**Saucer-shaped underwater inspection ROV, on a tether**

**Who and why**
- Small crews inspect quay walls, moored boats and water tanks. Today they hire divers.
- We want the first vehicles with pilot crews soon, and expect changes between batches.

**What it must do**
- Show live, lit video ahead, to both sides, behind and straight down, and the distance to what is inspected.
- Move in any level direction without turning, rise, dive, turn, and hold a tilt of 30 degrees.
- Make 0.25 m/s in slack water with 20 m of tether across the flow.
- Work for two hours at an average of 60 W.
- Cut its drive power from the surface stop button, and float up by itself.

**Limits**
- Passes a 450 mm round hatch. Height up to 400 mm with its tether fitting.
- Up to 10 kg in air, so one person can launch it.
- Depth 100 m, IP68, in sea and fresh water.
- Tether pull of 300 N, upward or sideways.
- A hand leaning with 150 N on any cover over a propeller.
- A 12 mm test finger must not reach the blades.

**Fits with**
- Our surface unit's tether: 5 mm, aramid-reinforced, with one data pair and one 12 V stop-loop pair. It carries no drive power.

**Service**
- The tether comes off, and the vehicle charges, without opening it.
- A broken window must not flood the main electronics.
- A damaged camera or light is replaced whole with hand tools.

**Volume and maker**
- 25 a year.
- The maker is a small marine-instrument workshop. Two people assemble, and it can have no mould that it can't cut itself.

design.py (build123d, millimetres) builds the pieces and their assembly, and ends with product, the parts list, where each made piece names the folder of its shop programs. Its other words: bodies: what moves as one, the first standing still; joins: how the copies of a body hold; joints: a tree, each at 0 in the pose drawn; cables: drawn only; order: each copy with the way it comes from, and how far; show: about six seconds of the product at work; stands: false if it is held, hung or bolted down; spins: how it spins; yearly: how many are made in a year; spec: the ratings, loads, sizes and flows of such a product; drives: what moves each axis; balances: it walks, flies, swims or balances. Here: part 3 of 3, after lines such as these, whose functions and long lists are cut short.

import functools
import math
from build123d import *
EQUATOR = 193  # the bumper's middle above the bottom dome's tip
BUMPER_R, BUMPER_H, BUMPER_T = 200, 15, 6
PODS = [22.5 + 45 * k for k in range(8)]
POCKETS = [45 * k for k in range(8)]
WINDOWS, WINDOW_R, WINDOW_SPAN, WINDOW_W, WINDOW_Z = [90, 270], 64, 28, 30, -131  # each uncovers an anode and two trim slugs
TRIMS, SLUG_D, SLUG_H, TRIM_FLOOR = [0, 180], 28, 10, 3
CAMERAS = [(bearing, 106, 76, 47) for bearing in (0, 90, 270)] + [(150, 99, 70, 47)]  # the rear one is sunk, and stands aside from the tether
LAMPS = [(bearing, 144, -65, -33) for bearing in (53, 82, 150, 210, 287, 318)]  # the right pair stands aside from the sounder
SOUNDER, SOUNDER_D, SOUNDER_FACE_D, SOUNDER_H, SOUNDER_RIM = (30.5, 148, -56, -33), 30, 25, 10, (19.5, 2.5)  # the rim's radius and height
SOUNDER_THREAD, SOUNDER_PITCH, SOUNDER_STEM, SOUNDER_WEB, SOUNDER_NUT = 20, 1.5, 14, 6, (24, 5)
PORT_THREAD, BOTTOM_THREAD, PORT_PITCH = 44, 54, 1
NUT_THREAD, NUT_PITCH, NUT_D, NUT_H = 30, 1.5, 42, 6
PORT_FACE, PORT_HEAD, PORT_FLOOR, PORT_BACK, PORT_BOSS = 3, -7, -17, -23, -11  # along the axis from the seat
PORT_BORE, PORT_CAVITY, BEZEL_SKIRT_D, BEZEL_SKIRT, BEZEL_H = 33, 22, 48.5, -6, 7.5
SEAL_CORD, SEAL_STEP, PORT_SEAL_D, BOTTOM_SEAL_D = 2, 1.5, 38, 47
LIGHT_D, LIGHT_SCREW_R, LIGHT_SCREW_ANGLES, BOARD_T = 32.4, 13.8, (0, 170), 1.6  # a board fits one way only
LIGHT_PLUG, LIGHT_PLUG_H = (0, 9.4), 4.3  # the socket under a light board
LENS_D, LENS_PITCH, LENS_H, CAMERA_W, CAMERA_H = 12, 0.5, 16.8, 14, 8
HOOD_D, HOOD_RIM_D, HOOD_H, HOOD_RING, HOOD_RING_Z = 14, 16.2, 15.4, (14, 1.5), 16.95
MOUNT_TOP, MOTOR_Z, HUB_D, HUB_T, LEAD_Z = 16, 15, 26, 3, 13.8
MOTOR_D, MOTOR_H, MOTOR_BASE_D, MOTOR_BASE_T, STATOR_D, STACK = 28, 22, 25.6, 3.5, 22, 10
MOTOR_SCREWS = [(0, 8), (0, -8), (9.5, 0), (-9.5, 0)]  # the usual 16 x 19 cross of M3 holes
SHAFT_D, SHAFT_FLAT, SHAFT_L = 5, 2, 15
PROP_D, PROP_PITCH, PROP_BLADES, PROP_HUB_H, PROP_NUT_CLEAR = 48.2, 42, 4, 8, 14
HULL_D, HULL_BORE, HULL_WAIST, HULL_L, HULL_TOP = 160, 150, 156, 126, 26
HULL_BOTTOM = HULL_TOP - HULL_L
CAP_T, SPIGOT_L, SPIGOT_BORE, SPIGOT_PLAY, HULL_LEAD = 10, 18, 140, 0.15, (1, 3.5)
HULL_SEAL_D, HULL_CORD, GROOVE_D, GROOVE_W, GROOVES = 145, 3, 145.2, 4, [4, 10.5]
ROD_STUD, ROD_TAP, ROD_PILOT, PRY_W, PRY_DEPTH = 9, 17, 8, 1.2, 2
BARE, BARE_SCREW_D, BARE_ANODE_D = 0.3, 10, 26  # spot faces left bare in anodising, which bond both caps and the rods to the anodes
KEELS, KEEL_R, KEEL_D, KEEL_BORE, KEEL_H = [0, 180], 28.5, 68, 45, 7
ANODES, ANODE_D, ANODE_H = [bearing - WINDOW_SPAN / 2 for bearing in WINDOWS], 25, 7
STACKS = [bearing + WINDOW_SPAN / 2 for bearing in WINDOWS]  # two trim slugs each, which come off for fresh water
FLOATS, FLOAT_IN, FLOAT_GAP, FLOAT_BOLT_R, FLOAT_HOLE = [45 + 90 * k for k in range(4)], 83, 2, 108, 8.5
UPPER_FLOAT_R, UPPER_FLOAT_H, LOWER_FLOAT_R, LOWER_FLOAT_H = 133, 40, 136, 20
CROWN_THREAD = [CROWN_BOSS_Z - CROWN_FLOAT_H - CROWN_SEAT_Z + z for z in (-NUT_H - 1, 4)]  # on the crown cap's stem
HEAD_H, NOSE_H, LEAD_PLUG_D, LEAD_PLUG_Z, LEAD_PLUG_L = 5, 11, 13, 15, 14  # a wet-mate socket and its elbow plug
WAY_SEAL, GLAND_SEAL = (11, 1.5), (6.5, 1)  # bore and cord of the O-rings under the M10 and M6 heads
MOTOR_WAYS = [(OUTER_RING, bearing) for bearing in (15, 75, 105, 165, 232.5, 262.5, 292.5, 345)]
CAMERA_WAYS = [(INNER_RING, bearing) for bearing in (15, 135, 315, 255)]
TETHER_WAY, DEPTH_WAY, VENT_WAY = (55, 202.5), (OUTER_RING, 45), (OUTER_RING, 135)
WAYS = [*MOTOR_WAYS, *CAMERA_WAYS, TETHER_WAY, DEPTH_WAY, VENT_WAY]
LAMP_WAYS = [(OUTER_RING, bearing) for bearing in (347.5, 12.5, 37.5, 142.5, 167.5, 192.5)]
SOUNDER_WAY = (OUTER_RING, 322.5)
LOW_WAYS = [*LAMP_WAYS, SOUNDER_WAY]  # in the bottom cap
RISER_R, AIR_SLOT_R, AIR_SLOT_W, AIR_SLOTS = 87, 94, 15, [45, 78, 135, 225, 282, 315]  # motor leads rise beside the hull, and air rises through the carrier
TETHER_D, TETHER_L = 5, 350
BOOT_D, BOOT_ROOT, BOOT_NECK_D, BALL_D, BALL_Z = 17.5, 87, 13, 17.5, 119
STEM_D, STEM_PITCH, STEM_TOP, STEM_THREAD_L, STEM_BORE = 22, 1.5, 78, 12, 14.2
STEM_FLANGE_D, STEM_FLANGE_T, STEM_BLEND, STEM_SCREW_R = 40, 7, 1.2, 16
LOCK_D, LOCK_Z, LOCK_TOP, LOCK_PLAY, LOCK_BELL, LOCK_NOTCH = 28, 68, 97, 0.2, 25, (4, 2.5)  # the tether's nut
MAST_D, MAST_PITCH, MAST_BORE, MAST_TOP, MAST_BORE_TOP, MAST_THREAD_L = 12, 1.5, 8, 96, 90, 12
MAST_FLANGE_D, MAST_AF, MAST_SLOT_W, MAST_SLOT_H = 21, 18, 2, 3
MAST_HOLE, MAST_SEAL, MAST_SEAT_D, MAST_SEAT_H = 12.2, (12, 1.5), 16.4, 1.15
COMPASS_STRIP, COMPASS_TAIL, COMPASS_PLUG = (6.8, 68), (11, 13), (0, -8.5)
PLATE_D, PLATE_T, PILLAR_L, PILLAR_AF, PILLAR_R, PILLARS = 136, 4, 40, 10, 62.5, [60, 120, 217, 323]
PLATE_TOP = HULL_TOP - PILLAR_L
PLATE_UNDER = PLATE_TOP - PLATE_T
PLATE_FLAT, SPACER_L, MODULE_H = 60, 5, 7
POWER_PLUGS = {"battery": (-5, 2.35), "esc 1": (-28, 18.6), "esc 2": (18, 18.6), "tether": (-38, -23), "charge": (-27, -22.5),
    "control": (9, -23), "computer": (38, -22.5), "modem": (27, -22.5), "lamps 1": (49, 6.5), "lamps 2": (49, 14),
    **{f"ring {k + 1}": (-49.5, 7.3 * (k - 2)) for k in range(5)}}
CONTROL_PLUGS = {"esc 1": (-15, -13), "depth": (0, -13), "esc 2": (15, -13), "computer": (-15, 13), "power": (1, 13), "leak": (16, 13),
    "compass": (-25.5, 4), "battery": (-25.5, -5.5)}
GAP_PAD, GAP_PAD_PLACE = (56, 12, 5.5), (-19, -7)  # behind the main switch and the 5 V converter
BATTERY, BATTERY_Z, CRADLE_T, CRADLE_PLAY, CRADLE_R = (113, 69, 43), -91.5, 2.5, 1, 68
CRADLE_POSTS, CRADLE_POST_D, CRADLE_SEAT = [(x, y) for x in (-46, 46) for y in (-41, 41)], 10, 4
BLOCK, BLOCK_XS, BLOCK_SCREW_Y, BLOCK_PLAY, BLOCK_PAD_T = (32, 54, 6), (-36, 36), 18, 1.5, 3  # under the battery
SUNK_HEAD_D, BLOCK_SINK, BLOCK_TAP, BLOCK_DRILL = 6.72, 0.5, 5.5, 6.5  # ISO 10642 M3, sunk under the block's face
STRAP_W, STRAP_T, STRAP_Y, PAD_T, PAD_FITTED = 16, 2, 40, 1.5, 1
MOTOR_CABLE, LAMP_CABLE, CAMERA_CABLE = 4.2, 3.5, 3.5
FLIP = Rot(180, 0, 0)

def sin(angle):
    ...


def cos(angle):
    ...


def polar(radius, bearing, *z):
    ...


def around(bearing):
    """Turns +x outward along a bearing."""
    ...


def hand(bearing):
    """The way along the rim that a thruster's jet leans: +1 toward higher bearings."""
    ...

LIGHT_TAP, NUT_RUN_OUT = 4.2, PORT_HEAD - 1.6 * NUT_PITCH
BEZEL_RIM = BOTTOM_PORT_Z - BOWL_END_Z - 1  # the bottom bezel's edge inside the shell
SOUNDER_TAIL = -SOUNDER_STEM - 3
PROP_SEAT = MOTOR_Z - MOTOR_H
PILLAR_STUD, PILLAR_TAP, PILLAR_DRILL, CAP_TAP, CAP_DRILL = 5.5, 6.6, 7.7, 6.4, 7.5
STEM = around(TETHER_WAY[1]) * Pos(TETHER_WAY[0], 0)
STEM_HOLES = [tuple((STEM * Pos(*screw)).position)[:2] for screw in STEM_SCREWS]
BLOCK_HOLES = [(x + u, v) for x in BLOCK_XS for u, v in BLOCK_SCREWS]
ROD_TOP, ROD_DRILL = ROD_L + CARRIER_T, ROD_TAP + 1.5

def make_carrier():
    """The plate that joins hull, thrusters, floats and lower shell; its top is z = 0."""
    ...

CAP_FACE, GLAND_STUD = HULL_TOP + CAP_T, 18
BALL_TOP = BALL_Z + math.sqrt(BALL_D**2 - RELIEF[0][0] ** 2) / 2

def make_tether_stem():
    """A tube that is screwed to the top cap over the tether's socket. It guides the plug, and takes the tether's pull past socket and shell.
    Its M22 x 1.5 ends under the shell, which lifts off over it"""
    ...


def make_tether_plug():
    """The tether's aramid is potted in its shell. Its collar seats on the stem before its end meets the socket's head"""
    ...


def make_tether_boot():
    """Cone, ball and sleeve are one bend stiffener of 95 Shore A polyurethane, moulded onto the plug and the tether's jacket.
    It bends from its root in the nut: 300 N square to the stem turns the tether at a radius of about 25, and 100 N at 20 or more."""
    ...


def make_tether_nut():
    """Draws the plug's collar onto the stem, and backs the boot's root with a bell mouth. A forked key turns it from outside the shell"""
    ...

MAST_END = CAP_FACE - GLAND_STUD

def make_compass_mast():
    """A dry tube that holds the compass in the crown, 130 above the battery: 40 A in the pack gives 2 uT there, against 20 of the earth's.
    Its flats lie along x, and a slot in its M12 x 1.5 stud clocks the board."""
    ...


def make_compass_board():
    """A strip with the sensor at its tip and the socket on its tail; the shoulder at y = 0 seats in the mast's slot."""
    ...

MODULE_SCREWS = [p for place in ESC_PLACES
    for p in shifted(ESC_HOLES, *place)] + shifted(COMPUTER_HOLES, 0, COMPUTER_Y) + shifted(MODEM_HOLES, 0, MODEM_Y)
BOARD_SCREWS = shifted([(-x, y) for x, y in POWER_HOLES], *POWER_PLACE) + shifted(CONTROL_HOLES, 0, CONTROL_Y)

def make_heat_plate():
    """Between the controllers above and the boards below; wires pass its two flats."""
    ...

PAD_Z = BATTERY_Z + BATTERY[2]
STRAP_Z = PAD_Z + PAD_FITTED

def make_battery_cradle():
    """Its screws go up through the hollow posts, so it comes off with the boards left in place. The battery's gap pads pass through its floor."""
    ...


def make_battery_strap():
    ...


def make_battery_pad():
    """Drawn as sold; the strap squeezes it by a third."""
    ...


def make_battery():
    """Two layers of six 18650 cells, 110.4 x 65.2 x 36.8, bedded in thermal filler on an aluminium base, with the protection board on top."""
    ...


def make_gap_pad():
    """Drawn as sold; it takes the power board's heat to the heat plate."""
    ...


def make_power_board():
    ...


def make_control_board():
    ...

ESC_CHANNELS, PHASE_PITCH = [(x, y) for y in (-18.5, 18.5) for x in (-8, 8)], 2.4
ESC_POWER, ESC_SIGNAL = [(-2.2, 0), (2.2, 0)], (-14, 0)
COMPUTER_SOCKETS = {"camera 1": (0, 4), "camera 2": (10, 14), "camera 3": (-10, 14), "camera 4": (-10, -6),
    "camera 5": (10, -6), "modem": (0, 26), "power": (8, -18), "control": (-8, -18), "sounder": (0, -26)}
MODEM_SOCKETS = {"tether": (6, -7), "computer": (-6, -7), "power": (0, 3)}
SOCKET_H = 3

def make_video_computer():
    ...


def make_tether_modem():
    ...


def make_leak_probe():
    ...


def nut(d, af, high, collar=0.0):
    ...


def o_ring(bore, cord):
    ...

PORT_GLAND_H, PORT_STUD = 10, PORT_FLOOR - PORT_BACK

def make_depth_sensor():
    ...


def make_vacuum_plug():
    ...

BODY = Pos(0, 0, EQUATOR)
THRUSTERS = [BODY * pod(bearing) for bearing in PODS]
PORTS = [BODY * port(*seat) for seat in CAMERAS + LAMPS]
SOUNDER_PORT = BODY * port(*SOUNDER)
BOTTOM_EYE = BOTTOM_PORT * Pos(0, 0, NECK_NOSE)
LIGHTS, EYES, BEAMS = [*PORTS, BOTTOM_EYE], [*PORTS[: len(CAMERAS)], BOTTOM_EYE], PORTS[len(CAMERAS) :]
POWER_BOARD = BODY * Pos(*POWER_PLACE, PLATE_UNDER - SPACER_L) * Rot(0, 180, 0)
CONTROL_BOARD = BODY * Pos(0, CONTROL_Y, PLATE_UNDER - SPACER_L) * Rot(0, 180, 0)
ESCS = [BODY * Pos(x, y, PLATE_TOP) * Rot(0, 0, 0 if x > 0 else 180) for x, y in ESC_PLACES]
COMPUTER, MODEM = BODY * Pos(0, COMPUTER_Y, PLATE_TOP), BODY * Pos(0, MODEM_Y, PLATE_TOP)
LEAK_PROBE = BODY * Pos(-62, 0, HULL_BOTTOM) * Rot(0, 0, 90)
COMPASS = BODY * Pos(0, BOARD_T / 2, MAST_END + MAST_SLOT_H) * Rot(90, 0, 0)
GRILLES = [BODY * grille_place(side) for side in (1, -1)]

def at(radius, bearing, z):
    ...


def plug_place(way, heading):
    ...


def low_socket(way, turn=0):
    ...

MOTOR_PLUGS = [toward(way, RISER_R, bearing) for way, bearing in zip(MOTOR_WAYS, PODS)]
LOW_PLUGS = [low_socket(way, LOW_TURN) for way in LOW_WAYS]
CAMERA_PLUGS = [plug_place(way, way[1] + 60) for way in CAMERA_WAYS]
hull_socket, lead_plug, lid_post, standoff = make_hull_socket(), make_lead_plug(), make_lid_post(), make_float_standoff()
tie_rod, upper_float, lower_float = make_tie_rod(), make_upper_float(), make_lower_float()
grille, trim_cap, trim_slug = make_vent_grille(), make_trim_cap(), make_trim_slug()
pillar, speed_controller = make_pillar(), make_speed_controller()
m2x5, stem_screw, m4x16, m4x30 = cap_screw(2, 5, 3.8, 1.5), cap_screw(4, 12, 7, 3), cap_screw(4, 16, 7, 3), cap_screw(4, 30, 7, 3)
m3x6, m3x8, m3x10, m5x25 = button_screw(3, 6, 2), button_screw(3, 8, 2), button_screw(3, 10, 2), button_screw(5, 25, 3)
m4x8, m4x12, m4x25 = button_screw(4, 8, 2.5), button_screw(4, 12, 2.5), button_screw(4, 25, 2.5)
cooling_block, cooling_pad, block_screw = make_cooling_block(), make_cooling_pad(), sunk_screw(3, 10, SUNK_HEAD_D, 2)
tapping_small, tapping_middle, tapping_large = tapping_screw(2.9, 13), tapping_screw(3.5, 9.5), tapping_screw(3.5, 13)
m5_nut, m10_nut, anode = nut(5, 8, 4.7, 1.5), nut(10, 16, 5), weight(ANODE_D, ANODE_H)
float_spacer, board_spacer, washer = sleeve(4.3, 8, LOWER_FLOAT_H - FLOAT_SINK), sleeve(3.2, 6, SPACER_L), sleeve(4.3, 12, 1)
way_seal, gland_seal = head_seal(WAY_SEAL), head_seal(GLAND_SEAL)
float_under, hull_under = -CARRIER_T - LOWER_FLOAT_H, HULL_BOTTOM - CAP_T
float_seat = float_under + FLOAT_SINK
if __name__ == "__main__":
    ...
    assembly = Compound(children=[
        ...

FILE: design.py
        *[at(KEEL_R, bearing, hull_under - KEEL_H) * FLIP * m4x12 for bearing in KEELS],  # Keel screw
        *[at(WINDOW_R, bearing, hull_under - k * SLUG_H) * trim_slug for k in range(2) for bearing in STACKS],  # Trim slug
        *[at(WINDOW_R, bearing, hull_under - 2 * SLUG_H) * FLIP * m4x25 for bearing in STACKS],  # Trim screw
        *[at(WINDOW_R, bearing, hull_under + BARE) * anode for bearing in ANODES],  # Anode
        *[at(WINDOW_R, bearing, hull_under + BARE - ANODE_H) * FLIP * m4x12 for bearing in ANODES],  # Anode screw
        BODY * make_carrier(),  # Carrier-1
        *[BODY * around(bearing) * upper_float for bearing in FLOATS],  # Upper float
        *[BODY * around(bearing) * Pos(0, 0, float_under) * lower_float for bearing in FLOATS],  # Lower float
        *[at(FLOAT_BOLT_R, bearing, z) * washer for z in (UPPER_FLOAT_H, float_seat - 1) for bearing in FLOATS],  # Float washer
        *[at(FLOAT_BOLT_R, bearing, float_seat - 1) * FLIP * m4x30 for bearing in FLOATS],  # Float bolt
        *[at(FLOAT_BOLT_R, bearing, float_seat) * float_spacer for bearing in FLOATS],  # Float spacer
        *[at(FLOAT_BOLT_R, bearing, 0) * standoff for bearing in FLOATS],  # Float standoff
        *[at(FLOAT_BOLT_R, bearing, UPPER_FLOAT_H + 1) * m4x8 for bearing in FLOATS],  # Float screw

        *[plug_place(way, way[1]) * hull_socket for way in MOTOR_WAYS],  # Thruster socket
        *[plug_place(way, way[1]) * hull_socket for way in CAMERA_WAYS],  # Port socket
        *[low_socket(way) * hull_socket for way in LOW_WAYS],  # Port socket
        plug_place(TETHER_WAY, TETHER_WAY[1]) * hull_socket,  # Tether socket-1
        *[place * lead_plug for place in MOTOR_PLUGS],  # Thruster plug
        *[place * lead_plug for place in CAMERA_PLUGS + LOW_PLUGS],  # Port plug
        plug_place(DEPTH_WAY, DEPTH_WAY[1]) * make_depth_sensor(),  # Depth sensor-1
        plug_place(VENT_WAY, VENT_WAY[1]) * make_vacuum_plug(),  # Vacuum plug-1
        *[at(*way, CAP_FACE) * way_seal for way in WAYS],  # Bulkhead seal
        *[low_socket(way) * way_seal for way in LOW_WAYS],  # Bulkhead seal
        *[at(*way, HULL_TOP) * around(way[1]) * FLIP * m10_nut for way in WAYS],  # Bulkhead nut
        *[at(*way, HULL_BOTTOM) * around(way[1]) * m10_nut for way in LOW_WAYS],  # Bulkhead nut
        BODY * STEM * make_tether_stem(),  # Tether stem-1
        *[BODY * Pos(x, y, CAP_FACE + STEM_FLANGE_T) * stem_screw for x, y in STEM_HOLES],  # Stem screw
        BODY * STEM * make_tether_plug(),  # Tether plug-1
        BODY * STEM * make_tether_boot(),  # Tether boot-1
        BODY * STEM * make_tether_nut(),  # Tether nut-1
        BODY * make_compass_mast(),  # Compass mast-1
        BODY * Pos(0, 0, CAP_FACE - MAST_SEAT_H / 2) * o_ring(*MAST_SEAL),  # Mast seal-1
        BODY * Pos(0, 0, HULL_TOP) * FLIP * nut(MAST_D, MAST_AF, 5),  # Mast nut-1
        COMPASS * make_compass_board(),  # Compass board-1

        *[at(PILLAR_R, bearing, HULL_TOP) * around(bearing + 30) * FLIP * pillar for bearing in PILLARS],  # Pillar
        *[at(PILLAR_R, bearing, PLATE_UNDER) * FLIP * m4x12 for bearing in PILLARS],  # Pillar screw
        BODY * Pos(0, 0, PLATE_UNDER) * make_heat_plate(),  # Heat plate-1
        *[place * speed_controller for place in ESCS],  # Speed controller
        COMPUTER * make_video_computer(),  # Video computer-1
        MODEM * make_tether_modem(),  # Tether modem-1
        BODY * Pos(*GAP_PAD_PLACE, PLATE_UNDER) * make_gap_pad(),  # Gap pad-1
        POWER_BOARD * make_power_board(),  # Power board-1
        CONTROL_BOARD * make_control_board(),  # Control board-1
        *[BODY * Pos(x, y, PLATE_UNDER - SPACER_L) * board_spacer for x, y in BOARD_SCREWS],  # Board spacer
        *[BODY * Pos(x, y, PLATE_UNDER - SPACER_L - BOARD_T) * FLIP * m3x10 for x, y in BOARD_SCREWS],  # Plate screw
        *[BODY * Pos(x, y, PLATE_TOP + MODULE_H) * m3x10 for x, y in MODULE_SCREWS],  # Plate screw
        BODY * make_battery_cradle(),  # Battery cradle-1
        BODY * Pos(0, 0, BATTERY_Z) * make_battery(),  # Battery-1
        BODY * Pos(0, 0, PAD_Z) * make_battery_pad(),  # Battery pad-1
        BODY * Pos(0, 0, STRAP_Z) * make_battery_strap(),  # Battery strap-1
        *[BODY * Pos(0, y, STRAP_Z + STRAP_T) * tapping_small for y in (STRAP_Y, -STRAP_Y)],  # Strap screw
        *[BODY * Pos(x, y, PLATE_UNDER - CRADLE_SEAT) * FLIP * m3x8 for x, y in CRADLE_POSTS],  # Cradle screw
        *[BODY * Pos(x, 0, BATTERY_Z) * cooling_pad for x in BLOCK_XS],  # Cooling pad
        *[BODY * Pos(x, 0, HULL_BOTTOM) * cooling_block for x in BLOCK_XS],  # Cooling block
        *[BODY * Pos(x, y, HULL_BOTTOM + BLOCK[2] - BLOCK_SINK) * block_screw for x, y in BLOCK_HOLES],  # Block screw
        LEAK_PROBE * make_leak_probe(),  # Leak probe-1
    ])


# ---------------------------------------------------------------- cables but for the tether

def spot(place, x=0.0, y=0.0, z=0.0):
    return (place * Pos(x, y, z)).position


def level(point, z):
    return Vector(point.X, point.Y, EQUATOR + z)


def cable(d, finish, *corners):
    """A cable along straight runs, bent at each corner to 3.3 diameters."""
    points = [(corners[0], (corners[1] - corners[0]).normalized())]
    for a, b, c in zip(corners, corners[1:], corners[2:]):
        u, v = (b - a).normalized(), (c - b).normalized()
        turn, radius = u.get_angle(v), 3.3 * d
        if turn < 2:
            continue
        start, inward, steps = b - u * radius * sin(turn / 2) / cos(turn / 2), (v - u * u.dot(v)).normalized(), math.ceil(turn / 35)
        for angle in (turn * k / steps for k in range(steps + 1)):
            point = start + (u * sin(angle) + inward * (1 - cos(angle))) * radius
            if (point - points[-1][0]).length > 0.5:
                points.append((point, u * cos(angle) + inward * sin(angle)))
    if (corners[-1] - points[-1][0]).length > 0.5:
        points.append((corners[-1], (corners[-1] - corners[-2]).normalized()))
    return {"d": d, "finish": finish, "through": [["frame", [round(v, 2) for v in point], [round(v, 3) for v in way]] for point, way in points]}


def inner_end(way):
    return spot(at(*way, CAP_FACE - GLAND_STUD))


PLUGGED_Z, LOOP_Z, LOOP_R = CAP_FACE + LEAD_PLUG_Z, 60, 41.5


def tail(plug, length=0):
    return spot(plug, LEAD_PLUG_L + length, 0, LEAD_PLUG_Z)


def helix(start, end, step=25):
    """Corners round the axis from one radius, bearing and height to another."""
    steps = max(1, round(abs(end[1] - start[1]) / step))
    return [spot(at(*[a + (b - a) * k / steps for a, b in zip(start, end)])) for k in range(steps + 1)]


def service_loop(bearing, way, plug):
    """Most of a turn over the plugs: slack that lets the upper shell lift 150 before its cameras are unplugged."""
    last = bearing - (bearing - way[1] - 45) % 360
    turn = helix((LOOP_R - 8, bearing - 50, LOOP_Z), (LOOP_R, last + 35, LOOP_Z - 2), 30)
    return [spot(at(LOOP_R - 8, bearing, LOOP_Z + 1)), *turn, spot(at(LOOP_R + 3, last, PLUGGED_Z + 2)), tail(plug, 8), tail(plug)]


def looped(start, end, radius, z):
    """From a bulkhead the long way round to a socket on the heat plate: slack to plug it in with the tray 100 clear of the cap."""
    first, last = (math.degrees(math.atan2(point.X, -point.Y)) for point in (start, end))
    sweep = (last - first) % 360
    sweep, way = (sweep, 1) if sweep > 180 else (sweep - 360, -1)
    return [start, level(start, z), *helix((radius, first + 40 * way, z), (radius, first + sweep - 40 * way, z), 35), level(end, z), end]


def round_plate(start, bearing, end, upper=5, lower=-40):
    """From above the heat plate, round its rim, and up into a socket of a board below."""
    edge = spot(at(PLATE_D / 2 + 3, bearing, 0))
    return [start, level(start, upper), level(edge, upper), level(edge, lower), level(end, lower), end]


def power_plug(name):
    return spot(POWER_BOARD, *POWER_PLUGS[name], BOARD_T)


def control_plug(name):
    return spot(CONTROL_BOARD, *CONTROL_PLUGS[name], BOARD_T)


def computer_socket(name):
    return spot(COMPUTER, *COMPUTER_SOCKETS[name], MODULE_H + SOCKET_H)


def modem_socket(name):
    return spot(MODEM, *MODEM_SOCKETS[name], MODULE_H + SOCKET_H)


JACKET, RED, BLACK, SIGNAL = "black rubber", "red plastic", "black plastic", "grey plastic"
LEAD, PHASE, CORE = 2, 1.5, 0.8  # diameters: stripped multi-core leads, 0.5 mm2 phases, light cores
FEED, MAIN = 4, 5  # diameters: 4 mm2 to each speed controller, 8 mm2 from the battery
XT60, XT90 = (7.2, 28, 4), (10.9, 43, 5)  # the poles' pitch, the mated pair's length from its pins, and its axis above the board


def motor_cables():
    """Opposite pairs of thrusters share a controller, so either controller alone can raise the vehicle level."""
    for k, (place, bearing, way, plug) in enumerate(zip(THRUSTERS, PODS, MOTOR_WAYS, MOTOR_PLUGS)):
        yield cable(MOTOR_CABLE, JACKET, spot(place, -MOTOR_BASE_D / 2, 0, LEAD_Z),
            *[spot(at(RISER_R, bearing, z)) for z in (LEAD_Z, PLUGGED_Z)], tail(plug))
        x, y = ESC_CHANNELS[k % 2 + k // 4 * 2]
        for phase, finish in enumerate((RED, "white plastic", "blue plastic")):
            start = inner_end(way) + Vector(*polar(1, 120 * phase, 0))
            end = spot(ESCS[k // 2 % 2], x + PHASE_PITCH * (phase - 1), y, MODULE_H + SOCKET_H)
            yield cable(PHASE, finish, *looped(start, end, 30 + 5 * (k % 2) + PHASE * phase, 2 + 1.6 * (k // 2)))


def port_cores(place, eye):
    """The lead's cores lie in a coil under the board, which lifts 40 before they are unplugged."""
    floor, (x, y) = PORT_FLOOR, LIGHT_PLUG

    def coil(r, z, last):
        return [spot(place, z=floor), spot(place, z=floor + 2.8), *[spot(place, r * cos(a), r * sin(a), z) for a in range(last - 315, last + 1, 45)]]

    for side, finish in ((-0.5, RED), (0.5, BLACK)):
        yield cable(CORE, finish, *coil(8.5 + 2 * side, floor + 2.8, 45), spot(place, x + side, y, floor + 4), spot(place, x + side, y, -LIGHT_PLUG_H))
    if eye:
        socket = -CAMERA_H - 1
        yield cable(CORE, SIGNAL, *coil(6, floor + 4.5, 180), spot(place, -5, -5, socket), spot(place, 0, -8, socket), spot(place, 0, -2, socket))


def folds(y):
    """Up between the battery and the wall: slack that lets the lid come out with its tray."""
    return [Vector(x, y, EQUATOR + z) for x, z in ((-24, -85), (-24, -71), (24, -71), (24, -56), (-24, -56), (-24, -42))]


def zigzag(y, end):
    return [*folds(y), Vector(-24, end.Y, EQUATOR - 42), level(end, -42), end]


def port_cables():
    gland = PORT_BACK - PORT_GLAND_H
    for k, (place, seat, way, plug) in enumerate(zip(PORTS, CAMERAS, CAMERA_WAYS, CAMERA_PLUGS)):
        yield cable(CAMERA_CABLE, JACKET, spot(place, z=PORT_FLOOR), spot(place, z=gland - 11), *service_loop(seat[0], way, plug))
        yield cable(LEAD, SIGNAL, *looped(inner_end(way), computer_socket(f"camera {k + 1}"), 44 + 2 * (k % 2), 8.5 + 2 * (k // 2)))
        yield cable(LEAD, BLACK, *round_plate(inner_end(way), 73 + 8 * k, power_plug(f"ring {k + 1}")))
    # The lower shell's leads wind about a quarter turn round the hull, so they are plugged in with that shell hanging 100 below it
    starts = [*[(place, PORT_FLOOR, gland - 13) for place in BEAMS], (SOUNDER_PORT, SOUNDER_TAIL, SOUNDER_TAIL - 9.5)]
    for (place, start, bend), seat, way, plug in zip(starts, [*LAMPS, SOUNDER], LOW_WAYS, LOW_PLUGS):
        first, last = seat[0] - 12, seat[0] - (seat[0] - way[1]) % 360 + 38
        yield cable(LAMP_CABLE, JACKET, spot(place, z=start), spot(place, z=bend), spot(at(100, first, -64)),
            spot(at(101, (first + last) / 2, -84)), spot(at(99, last, -102)), spot(at(88.5, last - 9, -112.8)),
            spot(at(77, last - 17, -120.5)), tail(plug, 5), tail(plug))
    for place in LIGHTS:
        yield from port_cores(place, any(place is eye for eye in EYES))


def bottom_cables():
    """The leads from the bottom cap; three lamps share a plug."""
    under = HULL_BOTTOM + 3
    for k, side in enumerate((-1, 1)):
        splice = Vector(42, 49 * side, EQUATOR - 84)
        for way in LAMP_WAYS[3 * k : 3 * k + 3]:
            stud = spot(at(*way, HULL_BOTTOM - CAP_T + GLAND_STUD))
            yield cable(PHASE, BLACK, stud, level(stud, -84), splice)
        yield cable(LEAD, BLACK, splice, *zigzag(63 * side, power_plug(f"lamps {k + 1}")))
    stud, socket = spot(at(*SOUNDER_WAY, HULL_BOTTOM - CAP_T + GLAND_STUD)), computer_socket("sounder")
    yield cable(LEAD, SIGNAL, stud, level(stud, -85), *folds(-56.5), *reversed(round_plate(socket, 350, stud, 3, -42)[:4]))
    split = spot(BOTTOM_EYE, z=PORT_BACK - PORT_GLAND_H)
    yield cable(CAMERA_CABLE, JACKET, spot(BOTTOM_EYE, z=PORT_FLOOR), split)

    def folded(x, y):
        """Out between the cooling blocks, along the floor, and up past the battery's end in folds."""
        turns = ((y + 11, under), (y + 11, -80), (22, -80), (22, -66), (-22, -66), (-22, -52), (0, -52))
        return [split, level(split, under), *[spot(BODY, run, y, under) for run in (0, x - 9)], *[spot(BODY, x, *turn) for turn in turns]]

    riser, video, ring = spot(at(PLATE_D / 2 + 3, 90, 0)), computer_socket("camera 5"), power_plug("ring 5")
    yield cable(LEAD, SIGNAL, *folded(65, -31), level(riser, -38), level(riser, 4), level(video, 4), video)
    yield cable(LEAD, BLACK, *folded(62.5, -28.5), spot(BODY, 62.5, ring.Y, -40), level(ring, -40), ring)
    probe, socket = spot(LEAK_PROBE, -8, 0, 1.5), control_plug("leak")
    yield cable(CORE * 1.5, SIGNAL, probe, spot(LEAK_PROBE, -16, 0, 1.5), *helix((69, 290, -76), (71, 320, -76)),
        *zigzag(-50, socket)[1:])


def supply_cables():
    """A heavy lead runs straight from the board's pins through its mated plug."""
    for pole, finish in enumerate((RED, BLACK)):
        side = 2 * pole - 1
        pin = power_plug("battery") + Vector(side * XT90[0] / 2, 0, -XT90[2])
        plug = pin + Vector(0, XT90[1], 0)
        bend, cell = Vector(0, 3.3 * MAIN, 0), Vector(10 * side, BATTERY[1] / 2, plug.Z - 6.8 * MAIN)
        yield cable(MAIN, finish, pin, plug + bend, Vector(cell.X, plug.Y, cell.Z) + bend, cell)
        for k, place in enumerate(ESCS):
            pin = power_plug(f"esc {k + 1}") + Vector(-side * XT60[0] / 2, 0, -XT60[2])
            plug = pin + Vector(0, XT60[1], 0)
            pad, bend = spot(place, *ESC_POWER[(pole + k + 1) % 2], MODULE_H + SOCKET_H + 0.5 + FEED / 2), Vector(0, 3.3 * FEED, 0)
            over = Vector(plug.X, plug.Y, pad.Z)
            yield cable(FEED, finish, pin, plug + bend, over + bend, over - Vector(0, 8, 0), pad + Vector(0, 21, 0), pad)
    yield cable(LEAD, SIGNAL, *looped(inner_end(TETHER_WAY), modem_socket("tether"), 48, 7))
    for finish, bearing, plug, r, lower in ((SIGNAL, 32, "tether", 21, -40), (RED, 26, "charge", 24, -42)):
        start, upper, *rest = round_plate(inner_end(TETHER_WAY), bearing, power_plug(plug), lower=lower)
        yield cable(LEAD, finish, start, upper, spot(at(r, 300, 5)), *rest)  # past the compass's tail
    socket = spot(COMPASS, *COMPASS_PLUG, BOARD_T)
    yield cable(LEAD, SIGNAL, socket, socket + Vector(0, -10, 0), *round_plate(spot(at(24, 0, 5)), 14, control_plug("compass"))[1:])
    thermistor, socket = spot(BODY, 25.5, -BATTERY[1] / 2, PAD_Z - 6), control_plug("battery")
    yield cable(CORE * 1.5, SIGNAL, thermistor, Vector(socket.X, socket.Y, thermistor.Z), socket)
    yield cable(LEAD, SIGNAL, *round_plate(inner_end(DEPTH_WAY), 0, control_plug("depth")))
    yield cable(LEAD, RED, *round_plate(computer_socket("power"), 300, power_plug("computer"), 3))
    yield cable(LEAD, RED, *round_plate(modem_socket("power"), 285, power_plug("modem"), 3, -42))
    ends = computer_socket("modem"), modem_socket("computer")
    yield cable(LEAD, SIGNAL, ends[0], *[level(end, 3) for end in ends], ends[1])
    yield cable(LEAD, SIGNAL, *round_plate(computer_socket("control"), 8, control_plug("computer"), 3))
    for k, place in enumerate(ESCS):
        yield cable(LEAD, SIGNAL, *round_plate(spot(place, *ESC_SIGNAL, MODULE_H + SOCKET_H), 20 - 40 * k, control_plug(f"esc {k + 1}"), 3, -38))
    ends = power_plug("control"), control_plug("power")
    yield cable(LEAD, SIGNAL, ends[0], *[level(end, -38) for end in ends], ends[1])
    yield cable(TETHER_D, JACKET, *[spot(at(*TETHER_WAY, z)) for z in (BOOT_ROOT, BALL_TOP + TETHER_L)])


# ---------------------------------------------------------------- product

YELLOW, ANODISED, DYED, STAINLESS = "#e3c913 paint", "black anodised", "black plastic", "stainless steel 316"
ALUMINIUM, ACETAL = "aluminium 6061-T6", "acetal (POM)"
MOTOR = "flooded brushless outrunner motor 2210, 480 KV, 14.4 V 8 A, potted stator, ceramic bearings, shaft 5 with flat"
LEAD_PAIRS = {"Thruster": "keyed wet-mate connector, 3 poles, 12 A, 300 m", "Port": "keyed wet-mate connector, 6 poles, 2 A, 300 m"}
TETHER_PAIR = "keyed push-on wet-mate connector, 6 poles, 5 A, 300 m"


def made(name, material, finish, *threads):
    return name, {"folder": name.lower().replace(" ", "_"), "material": material, "finish": finish, **({"threads": list(threads)} if threads else {})}


def bought(name, what, finish="stainless steel", material=STAINLESS, grams=None, *threads):
    return name, {"bought": what, "finish": finish, "material": material, **({"grams": grams} if grams else {}),
        **({"threads": list(threads)} if threads else {})}


def thread(male, d, pitch, z0, z1, x=0, y=0):
    return {"male": male, "d": d, "pitch": pitch, "from": [x, y, z0], "to": [x, y, z1]}


def names(piece, first, last=None):
    return [f"{piece}-{k}" for k in (range(1, first + 1) if last is None else range(first, last + 1))]


def put(copies, way=None, travel=60):
    return {"put": [copies] if isinstance(copies, str) else copies, **({"from": [round(v, 4) for v in way], "travel": travel} if way else {})}


def axis(place, sign=1):
    return tuple((spot(place, z=sign) - spot(place)))


ABOVE, BELOW = (0, 0, 1), (0, 0, -1)


def handed(piece, k):
    return f"{piece} {'right' if k % 2 == 0 else 'left'}-{k // 2 + 1}"


def thruster_steps(k):
    n = k + 1
    drive = [put([f"Motor stator-{n}", f"Motor rotor-{n}"]), put(f"Motor mount-{n}", ABOVE), put(names("Motor screw", 4 * k + 1, 4 * n), ABOVE),
        put(handed("Propeller", k), BELOW), put(f"Propeller nut-{n}", BELOW)]
    return {"group": f"thruster {n}", "steps": [put(handed("Duct", k)), {"group": f"drive {n}", "steps": drive}, put(f"@drive {n}", ABOVE),
        put(f"Pod guard-{n}", ABOVE), put(names("Guard screw", 3 * k + 1, 3 * n), ABOVE)]}


def port_steps(k):
    """The penetrator and its lead go in first, and the board and camera are plugged to its slack cores."""
    n, place = k + 1, LIGHTS[k]
    out, back, bottom, lamp = axis(place), axis(place, -1), place is BOTTOM_EYE, n - len(CAMERAS)
    steps = [put("Camera neck-1" if bottom else f"Port housing-{n}"), put(f"Penetrator seal-{n}", back), put(f"Port penetrator-{n}", back)]
    if eye := next((i + 1 for i, other in enumerate(EYES) if other is place), 0):
        steps += [{"group": f"eye {eye}", "steps": [put(f"Light board-{eye}"), put(f"Camera-{eye}", back)]}, put(f"@eye {eye}", out)]
        front = [f"Lens hood-{eye}", f"Hood ring-{eye}"]
    else:
        steps += [put(f"Lamp board-{lamp}", out)]
        front = [f"Lamp reflector-{lamp}"]
    front += ["Bottom seal-1", "Bottom dome-1", "Bottom bezel-1"] if bottom else [f"Port seal-{n}",
        *([f"Dome-{n}", f"Camera bezel-{n}"] if eye else [f"Lamp lens-{lamp}", f"Lamp bezel-{lamp}"])]
    steps += [put(names("Board screw", 2 * k + 1, 2 * n), out), *[put(copy, out) for copy in front]]
    if bottom:
        steps += [put("Port seal-11", back)]
    return {"group": f"port {n}", "steps": steps}


def fitted_ports(numbers):
    return [step for k in numbers for step in (port_steps(k), put(f"@port {k + 1}", axis(PORTS[k]), 80),
        put(f"Ring nut-{k + 1}", axis(PORTS[k], -1), 220))]


TRAY_STEPS = [
    put("Heat plate-1"), put([*names("Board spacer", len(BOARD_SCREWS)), "Gap pad-1"], BELOW), put(["Power board-1", "Control board-1"], BELOW),
    put(names("Plate screw", len(BOARD_SCREWS)), BELOW), put([*names("Speed controller", 2), "Video computer-1", "Tether modem-1"], ABOVE),
    put(names("Plate screw", len(BOARD_SCREWS) + 1, len(BOARD_SCREWS + MODULE_SCREWS)), ABOVE)]
PACK_STEPS = [put("Battery cradle-1"), put("Battery-1", ABOVE, 90), put("Battery pad-1", ABOVE),
    put("Battery strap-1", ABOVE), put(names("Strap screw", 2), ABOVE), put(names("Cooling pad", 2), BELOW)]
LID_STEPS = [
    put("Top cap-1"), put(names("Hull seal", 3, 3), BELOW), put(names("Hull seal", 4, 4), BELOW), put(names("Bulkhead seal", len(WAYS)), ABOVE),
    put([*names("Thruster socket", len(PODS)), *names("Port socket", len(CAMERAS)),
        "Tether socket-1", "Depth sensor-1", "Vacuum plug-1"], ABOVE),
    put(names("Bulkhead nut", len(WAYS)), BELOW), put("Mast seal-1", ABOVE), put("Compass mast-1", ABOVE), put("Mast nut-1", BELOW),
    put("Compass board-1", BELOW, 100), put(names("Pillar", 4), BELOW, 80),
    {"group": "tray", "steps": TRAY_STEPS}, put("@tray", BELOW, 100), put(names("Pillar screw", 4), BELOW, 100),
    {"group": "pack", "steps": PACK_STEPS}, put("@pack", BELOW, 100), put(names("Cradle screw", 4), BELOW, 100)]
UPPER_STEPS = [
    put("Upper shell-1"), put(names("Insert", 8), BELOW), *fitted_ports(range(len(CAMERAS))),
    *[step for k, place in enumerate(GRILLES)
        for step in (put(f"Vent grille-{k + 1}", axis(place)), put(names("Grille screw", 2 * k + 1, 2 * k + 2), axis(place)))],
    put("Crown cap-1", ABOVE), put("Crown float-1", BELOW, 140), put("Ring nut-11", BELOW, 120)]
LOWER_STEPS = [put("Lower shell-1"), put(names("Insert", 9, 12), ABOVE), *fitted_ports(range(len(CAMERAS), len(PORTS))),
    put("Echo sounder-1", axis(SOUNDER_PORT)), put("Sounder nut-1", axis(SOUNDER_PORT, -1), 220)]
LOW_SEALS, LOW_SOCKETS = (len(WAYS) + 1, len(WAYS + LOW_WAYS)), (len(CAMERAS) + 1, len(CAMERAS + LOW_WAYS))
# The tether goes on last, from outside; for packing and charging its nut is undone, and the charger's plug takes its place in the stem.
# With the tether off, the upper shell lifts away and uncovers every plug, thruster and screw of the hull's lid.
# A port is changed whole, and opened on the bench by its flats and its bezel's pin holes.
# Anodes and trim slugs are reached through the lower shell's windows.
ORDER = [
    put("Bottom cap-1"), put(names("Bulkhead seal", *LOW_SEALS), BELOW), put(names("Port socket", *LOW_SOCKETS), BELOW),
    put(names("Bulkhead nut", *LOW_SEALS), ABOVE), put("Keel weight-1", BELOW), put(names("Keel screw", 2), BELOW),
    port_steps(len(PORTS)), put(f"@port {len(LIGHTS)}", BELOW), put(names("Neck screw", 3), ABOVE), put("Leak probe-1", ABOVE),
    put(names("Cooling block", 2), ABOVE), put(names("Block screw", 4), ABOVE),
    put("Hull seal-1", ABOVE), put("Hull seal-2", ABOVE), put(names("Tie rod", 4), ABOVE), put(names("Cap screw", 4), BELOW, 100),
    put("Hull tube-1", ABOVE, 130), put("Carrier-1", ABOVE), put(names("Lid post", 4), ABOVE),
    put(names("Lower float", 4), BELOW, 190), put(names("Float spacer", 4), BELOW, 190), put(names("Float washer", 5, 8), BELOW, 160),
    put(names("Float bolt", 4), BELOW, 210), put(names("Float standoff", 4), ABOVE), put(names("Port plug", *LOW_SOCKETS), BELOW, 90),
    {"group": "lower", "steps": LOWER_STEPS}, put("@lower", BELOW, 200), put(names("Post washer", 4), ABOVE), put(names("Post screw", 4), ABOVE),
    {"group": "lid", "steps": LID_STEPS}, put("@lid", ABOVE, 150), put(names("Cap screw", 5, 8), ABOVE, 140),
    *[step for k in range(len(PODS)) for step in (thruster_steps(k), put(f"@thruster {k + 1}", ABOVE, 190))],
    put(names("Foot screw", 2 * len(PODS)), ABOVE, 140),
    put("Tether stem-1", ABOVE), put(names("Stem screw", 4), ABOVE, 140),
    put([*names("Thruster plug", len(PODS)), *names("Port plug", len(CAMERAS))], ABOVE, 130),
    put(names("Upper float", 4), ABOVE, 170), put(names("Float washer", 4), ABOVE, 130),
    put(names("Float screw", 4), ABOVE, 130), put("Bumper-1", ABOVE, 170),
    {"group": "upper", "steps": UPPER_STEPS}, put("@upper", ABOVE, 190), put(names("Shell screw", 6), BELOW, 190),
    put([*names("Trim slug", 4), *names("Anode", 2)], BELOW, 190), put([*names("Trim slug", 5, 6), *names("Trim cap", 2)], BELOW, 190),
    put([*names("Trim screw", 4), *names("Anode screw", 2)], BELOW, 190),
    {"group": "tether", "steps": [put("Tether plug-1"), put("Tether boot-1", ABOVE)]}, put("@tether", ABOVE, 90), put("Tether nut-1", ABOVE, 90)]

PROPELLERS = [f"propeller {k + 1}" for k in range(len(PODS))]


def show_moves(*moves):
    """Each move gives the turns that the propellers add, counted the way that drives their jets down, and the vehicle's heading."""
    angles, steps = [0] * len(PODS), []
    for turns, heading in moves:
        angles = [angle + 360 * hand(bearing) * turn for angle, bearing, turn in zip(angles, PODS, turns)]
        steps.append({"move": {**dict(zip(PROPELLERS, angles)), "spin": heading}, "seconds": 1.4, "steady": True})
    return steps


product = {
    "name": "Saucer inspection ROV",
    "yearly": 25,
    "pieces": dict([
        made("Upper shell", "PA12", YELLOW),
        made("Lower shell", "PA12", YELLOW),
        made("Bumper", "rubber EPDM", "black rubber"),
        made("Vent grille", ACETAL, DYED),
        made("Crown cap", ACETAL, DYED, thread(True, NUT_THREAD, NUT_PITCH, *CROWN_THREAD)),
        made("Trim cap", "PA12", DYED),
        made("Trim slug", STAINLESS, "stainless steel"),
        *[made(name, "PA12", "black paint") for name in ("Duct right", "Duct left", "Propeller right", "Propeller left")],
        *[made(name, "PA12", DYED) for name in ("Motor mount", "Pod guard", "Battery cradle")],
        made("Port housing", ALUMINIUM, ANODISED, thread(True, PORT_THREAD, PORT_PITCH, PORT_FACE - SEAL_STEP, PORT_HEAD),
            thread(True, NUT_THREAD, NUT_PITCH, PORT_FLOOR, NUT_RUN_OUT)),
        made("Camera neck", ALUMINIUM, ANODISED, thread(True, BOTTOM_THREAD, PORT_PITCH, PORT_FACE - SEAL_STEP, PORT_HEAD)),

        *[made(name, ACETAL, DYED, thread(False, PORT_THREAD, PORT_PITCH, BEZEL_SKIRT, PORT_FACE - 1)) for name in ("Camera bezel", "Lamp bezel")],
        made("Bottom bezel", ACETAL, DYED, thread(False, BOTTOM_THREAD, PORT_PITCH, BEZEL_RIM, PORT_FACE - 1)),
        made("Dome", "acrylic", "clear"),
        made("Lamp lens", "acrylic", "clear"),
        made("Bottom dome", "acrylic", "clear"),
        made("Ring nut", ACETAL, DYED, thread(False, NUT_THREAD, NUT_PITCH, 0, -NUT_H)),
        made("Lens hood", ALUMINIUM, "aluminium"),
        made("Light board", "FR4", "white"),
        made("Lamp board", "FR4", "white"),
        made("Hull tube", ALUMINIUM, "aluminium"),
        made("Top cap", ALUMINIUM, "aluminium"),
        made("Bottom cap", ALUMINIUM, "aluminium"),
        made("Tie rod", ALUMINIUM, "aluminium", thread(False, 5, 0.8, 0, ROD_TAP), thread(False, 5, 0.8, ROD_TOP, ROD_TOP - ROD_TAP)),
        made("Lid post", STAINLESS, "stainless steel", thread(True, 5, 0.8, -ROD_STUD, -2)),
        made("Keel weight", STAINLESS, "stainless steel"),
        made("Carrier", "HDPE", DYED),
        # Rigid closed-cell PVC foam of a subsea grade, 160 kg/m3, which crushes at over three times the pressure of 100 m
        *[made(name, "foam", "dark grey plastic") for name in ("Upper float", "Lower float", "Crown float")],
        made("Tether stem", ALUMINIUM, ANODISED, thread(True, STEM_D, STEM_PITCH, STEM_TOP, STEM_TOP - STEM_THREAD_L)),
        made("Tether nut", ACETAL, DYED, thread(False, STEM_D, STEM_PITCH, LOCK_Z, STEM_TOP - 1)),
        made("Tether boot", "TPU", DYED),
        made("Compass mast", ALUMINIUM, ANODISED, thread(True, MAST_D, MAST_PITCH, MAST_END, MAST_END + MAST_THREAD_L)),
        made("Compass board", "FR4", "green"),
        made("Cooling block", "aluminium 5052-H32", "aluminium"),
        made("Heat plate", "aluminium 5052-H32", "aluminium"),
        made("Battery strap", "aluminium 5052-H32", "aluminium"),
        made("Power board", "FR4", "green"),
        made("Control board", "FR4", "green"),
        bought("Motor stator", MOTOR, DYED, "copper on silicon steel, potted in epoxy", 27,
            *[thread(False, 3, 0.5, 0, -MOTOR_BASE_T, x, y) for x, y in MOTOR_SCREWS]),
        bought("Motor rotor", MOTOR, ANODISED, "aluminium and stainless steel", 22,
            thread(True, SHAFT_D, 0.8, -MOTOR_H - SHAFT_L, 1 - MOTOR_H - PROP_HUB_H)),
        bought("Camera", "USB camera module 1080p, 14 x 14, M12 fisheye lens 180 deg, 5 V 1 W", DYED,
            "plastic and glass", 7, thread(True, LENS_D, LENS_PITCH, 0, LENS_H - 0.5)),
        bought("Speed controller",
            "four-channel brushless speed controller, reversible, 4 x 20 A, 11 to 25 V, with a shunt, a current limit (set to 8 A) and a stall cut-out "
            "on each channel, serial telemetry, heat spreader, motor sockets and XT60 lead",
            "blue plastic", "FR4 and aluminium", 26),
        bought("Video computer", "single-board video computer, five USB ports, two serial ports and Ethernet, 5 V 7 W, with heat spreader",
            "green plastic", "FR4 and aluminium", 45),
        bought("Tether modem", "two-wire Ethernet modem module, 5 V 2 W", "green plastic", "FR4", 14),
        bought("Battery", "lithium-ion battery pack 4S3P of 30 A cells, 14.4 V 9 Ah, 113 x 69 x 43, with aluminium base, 80 A protection board, "
            "XT90 lead and 10k thermistor lead", "blue plastic", "lithium-ion cells", 680),
        bought("Depth sensor", "depth and temperature sensor 30 bar, I2C, 3.3 V, in an M10 bulkhead",
            ANODISED, ALUMINIUM, 9, thread(True, 10, 1.5, -GLAND_STUD, -3)),
        bought("Echo sounder", "single-beam echo sounder 1 MHz, range 0.1 to 6 m, serial, 5 V 0.5 W, 300 m, domed face 30, stem M20 x 1.5, potted lead",
            DYED, "piezoceramic potted in polyurethane", 20, thread(True, SOUNDER_THREAD, SOUNDER_PITCH, -SOUNDER_STEM, -2)),
        bought("Sounder nut", "nylon lock nut M20 x 1.5, 24 across flats, 5 high", DYED, "PA6", 1.2,
            thread(False, SOUNDER_THREAD, SOUNDER_PITCH, 0, SOUNDER_NUT[1])),
        bought("Vacuum plug", "vacuum test vent with pressure relief plug, M10 bulkhead", ANODISED,
            ALUMINIUM, 8, thread(True, 10, 1.5, -GLAND_STUD, -3)),
        bought("Leak probe", "self-adhesive leak probe with two-core lead", "white plastic", "FR4", 1),
        *[bought(f"{use} socket", f"{pair}, bulkhead socket M10 x 1.5 with leads", ANODISED, ALUMINIUM, 7, thread(True, 10, 1.5, -GLAND_STUD, -3),
            thread(True, 10, 1, NOSE_H, HEAD_H + 0.5)) for use, pair in LEAD_PAIRS.items()],
        *[bought(f"{use} plug", f"{pair}, moulded elbow plug with locking ring", DYED, "brass contacts in polyurethane, stainless ring", 8,
            thread(False, 10, 1, HEAD_H + 0.5, NOSE_H)) for use, pair in LEAD_PAIRS.items()],
        bought("Tether socket", f"{TETHER_PAIR}, bulkhead socket M10 x 1.5 with leads", ANODISED, ALUMINIUM, 7, thread(True, 10, 1.5, -GLAND_STUD, -3)),
        bought("Tether plug", f"{TETHER_PAIR}, straight plug 14 with collar 20 and a potted strength termination for a 5 mm aramid tether, 1.5 kN",
            ANODISED, ALUMINIUM, 16),
        bought("Port penetrator", "cable penetrator gland M6, cable 3.5, 300 m", ANODISED, ALUMINIUM, 2, thread(True, 6, 1, -PORT_STUD, -0.5)),
        bought("Lamp reflector", "reflector for a 3535 LED, 14 x 6, beam 60 deg, self-adhesive", "chrome", "polycarbonate", 0.4),
        bought("Gap pad", "self-adhesive thermal gap pad 56 x 12 x 5.5, silicone, 3 W/mK", "grey rubber", "rubber silicone", 10),
        bought("Cooling pad", "self-adhesive thermal gap pad 32 x 54 x 3, very soft silicone, 3 W/mK", "grey rubber", "rubber silicone", 14),
        bought("Pillar", "aluminium hexagon pillar, 10 across flats, 40 long, M4 stud and M4 hole", "aluminium", "aluminium", 9,
            thread(True, 4, 0.7, -1, -PILLAR_STUD), thread(False, 4, 0.7, PILLAR_L, PILLAR_L - 10)),
        bought("Float standoff", "hexagon standoff M4 x 40, female-female, 7 across flats, anodised aluminium", "aluminium", "aluminium", 4,
            thread(False, 4, 0.7, 0, 10), thread(False, 4, 0.7, UPPER_FLOAT_H, UPPER_FLOAT_H - 10)),
        bought("Float spacer", "round spacer M4 x 15, bore 4.3, outside 8, nylon", "white plastic", "PA6", 1),
        bought("Anode", "zinc disc anode 25 x 7, hole 4.5", "zinc", "zinc", 23.5),
        bought("Battery pad", "self-adhesive foam tape 15 x 1.5, EPDM", "black rubber", "foam", 0.2),
        bought("Board spacer", "round spacer M3 x 5, bore 3.2, outside 6, nylon", "white plastic", "PA6", 0.12),
        *[bought(name, "large washer ISO7093 M4, 12 x 1, stainless", grams=0.8) for name in ("Float washer", "Post washer")],
        *[bought(name, f"ORING {bore}x{cord}", "black rubber", "rubber NBR")
            for name, bore, cord in (("Hull seal", HULL_SEAL_D, HULL_CORD), ("Port seal", PORT_SEAL_D, SEAL_CORD),
                ("Bottom seal", BOTTOM_SEAL_D, SEAL_CORD), ("Hood ring", *HOOD_RING),
                ("Bulkhead seal", *WAY_SEAL), ("Penetrator seal", *GLAND_SEAL), ("Mast seal", *MAST_SEAL))],
        bought("Mast nut", "aluminium bulkhead nut M12 x 1.5, 18 across flats, 5 high", ANODISED, ALUMINIUM, 2.3, thread(False, MAST_D, MAST_PITCH, 0, 5)),
        bought("Bulkhead nut", "aluminium bulkhead nut M10 x 1.5, 16 across flats, 5 high", ANODISED, ALUMINIUM, 2, thread(False, 10, 1.5, 0, 5)),
        bought("Motor screw", "ISO7380 M3x6", "blackened steel"),  # black oxide on stainless
        bought("Insert", "INSERT M4x8"),
        bought("Grille screw", "TAPPING 3.5x9.5", "brass", "phosphor bronze"),
        *[bought(name, what) for name, what in {
            "Post screw": "ISO4762 M4x16", "Shell screw": "ISO7380 M4x12", "Trim screw": "ISO7380 M4x25",
            "Guard screw": "TAPPING 2.9x13", "Foot screw": "TAPPING 3.5x13",
            "Propeller nut": "ISO7040 M5", "Board screw": "ISO4762 M2x5", "Cap screw": "ISO7380 M5x25", "Keel screw": "ISO7380 M4x12",
            "Neck screw": "ISO4762 M4x16", "Stem screw": "ISO4762 M4x12", "Block screw": "ISO10642 M3x10",
            "Anode screw": "ISO7380 M4x12", "Float bolt": "ISO4762 M4x30", "Float screw": "ISO7380 M4x8",
            "Pillar screw": "ISO7380 M4x12", "Plate screw": "ISO7380 M3x10", "Cradle screw": "ISO7380 M3x8", "Strap screw": "TAPPING 2.9x13"}.items()],
    ]),
    "bodies": {"frame": ["Carrier-1"], **{name: [f"Motor rotor-{k + 1}", handed("Propeller", k), f"Propeller nut-{k + 1}"]
        for k, name in enumerate(PROPELLERS)}},
    # The inserts are set in hot, so that the nylon flows into their knurls
    # The compass board is bedded in its mast with epoxy; leak probe, pads and reflectors stick by their own tape.
    # Dry machine screws, bulkhead nuts and ring nuts go in with a threadlocker that is safe on plastics. Stainless threads in wet aluminium
    # go in with a zinc paste, which keeps the water out and conducts, so the anodes reach both caps, the rods and the posts
    "joins": [*[[insert, "Upper shell-1" if k < len(POCKETS) else "Lower shell-1", "press"] for k, insert in enumerate(names("Insert", 12))],
        *[[reflector, board, "glue"] for reflector, board in zip(names("Lamp reflector", len(LAMPS)), names("Lamp board", len(LAMPS)))],
        ["Tether boot-1", "Tether plug-1", "overmould"], ["Compass board-1", "Compass mast-1", "glue"],
        *[[pad, "Battery-1", "glue"] for pad in names("Cooling pad", 2)], ["Leak probe-1", "Bottom cap-1", "glue"], ["Battery pad-1", "Battery-1", "glue"],
        ["Gap pad-1", "Heat plate-1", "glue"]],
    "joints": [{"name": name, "type": "hinge", "on": "frame", "moves": name, "at": list(spot(place, z=PROP_SEAT)), "axis": [0, 0, 1]}
        for name, place in zip(PROPELLERS, THRUSTERS)],
    # Direct drive: 480 rpm/V is 0.02 N m/A. Less the rotor's drag in water, 4.5 A rated gives 0.08 N m, and 8 A peak 0.15 N m;
    # at that the propeller turns 5,700 rpm and pushes 12.5 N through elbow and vanes, 57 degrees from upright, or 10 N reversed. The vehicle then
    # has 19 N on any level heading (10 at rated torque), 54 N up, 80 N down and 4.6 N m of yaw. Against the drag of its body and of the
    # water that the ducts swallow that is 0.55 m/s at the peak, and 0.4 m/s for good; a quarter less with 20 m of tether across the flow.
    "drives": [{"joint": name, "by": [f"Motor stator-{k + 1}", f"Motor rotor-{k + 1}"], "rated": 0.08, "peak": 0.15, "speed": 5700 * 6}
        for k, name in enumerate(PROPELLERS)],
    # Rails
    #   14.4 V, 68 A peak and 40 A rated: battery (its protection cuts at 80 A), XT90 and 8 mm2 leads, the power board's main switch.
    #       The surface holds that switch on with 12 V down a pair of the tether, through an optocoupler: the stop button, a cut, a short
    #       or water across the pair all turn it off, and with it the drives.
    #   14.4 V, 2 x 32 A peak and 18 A rated: a 40 A blade fuse, a shunt, an XT60 and 4 mm2 leads for each speed controller, which drives
    #       four motors through thruster sockets, plugs and three-core leads. It measures each motor's current, holds it to 8 A (the connectors
    #       bear 12), and stops a motor that stalls. It reports each motor's current and speed to the control board, which cuts one back to
    #       its rated 4.5 A after ten seconds, and stops one that is dragged under 70% of the speed that its current should give.
    #       So no more than 40 A lasts. The control board also reads both shunts, the power board's thermistor and the battery's:
    #       it cuts all throttles back from 50 C in the pack, and to a crawl at 58 C, and leaves video and lights on.
    #   14.4 V, 1.5 A and 1.2 A, each fused at 3 A, switched and dimmed: six lamps of 430 lm, and five camera rings of 400 lm, each with
    #       its own step-down driver and a two-core lead (the rings' in the camera cable).
    #   5 V, 3 A, fused, from the power board's 5 A converter: video computer, cameras (USB), modem, control board, and the echo sounder
    #       (from the computer's second serial port, by a four-core lead through a port socket in the bottom cap).
    #   3.3 V, 0.1 A, on the control board: microcontroller, gyroscope, inside pressure, compass and depth sensor (an I2C lead each),
    #       leak probe, the battery's thermistor (a two-core lead).
    #   16.8 V, 3 A, inward: a charger on the third pair of the tether's socket, by a fuse and a diode. A 1k resistor drains the diode's leakage,
    #       so that pair stays under 0.1 V, and on a dive the tether's plug seals it.
    # Signals: control board to both speed controllers (four throttles out, telemetry back), to the lamp switches and to the computer;
    # computer to modem; modem to the tether's other pair. No brakes or encoders.
    "cables": [*motor_cables(), *port_cables(), *bottom_cables(), *supply_cables()],
    "order": ORDER,
    "balances": True,  # it swims
    "stands": False,  # it has no feet, and hangs from its tether
    "spins": {"axis": [0, 0, 1], "at": [0, 0, 0]},
    "show": [{"light": True, "seconds": 0.6}, *show_moves(([-2] * 8, 0), ([3, -3] * 4, -90), ([0, 0, -1.5, 0, 4, -1.5, -3, 4], -90), ([3] * 8, -90))],
    # It is rated for 100 m of water. The loads are the tether's pull, upward and sideways, and a hand that leans on a guard.
    "spec": {"grams": 7000, "size": [2 * BUMPER_R, 2 * BUMPER_R, None], "volts": 14.4, "watts": 60, "ip": 68, "depth_m": 100, "run_hours": 2,
             "loads": [*[{"on": "Tether stem-1", "newtons": 300, "way": way} for way in ([0, 0, 1], [1, 0, 0])],
                 {"on": "Pod guard-1", "newtons": 150, "way": [0, 0, -1]}]},
}
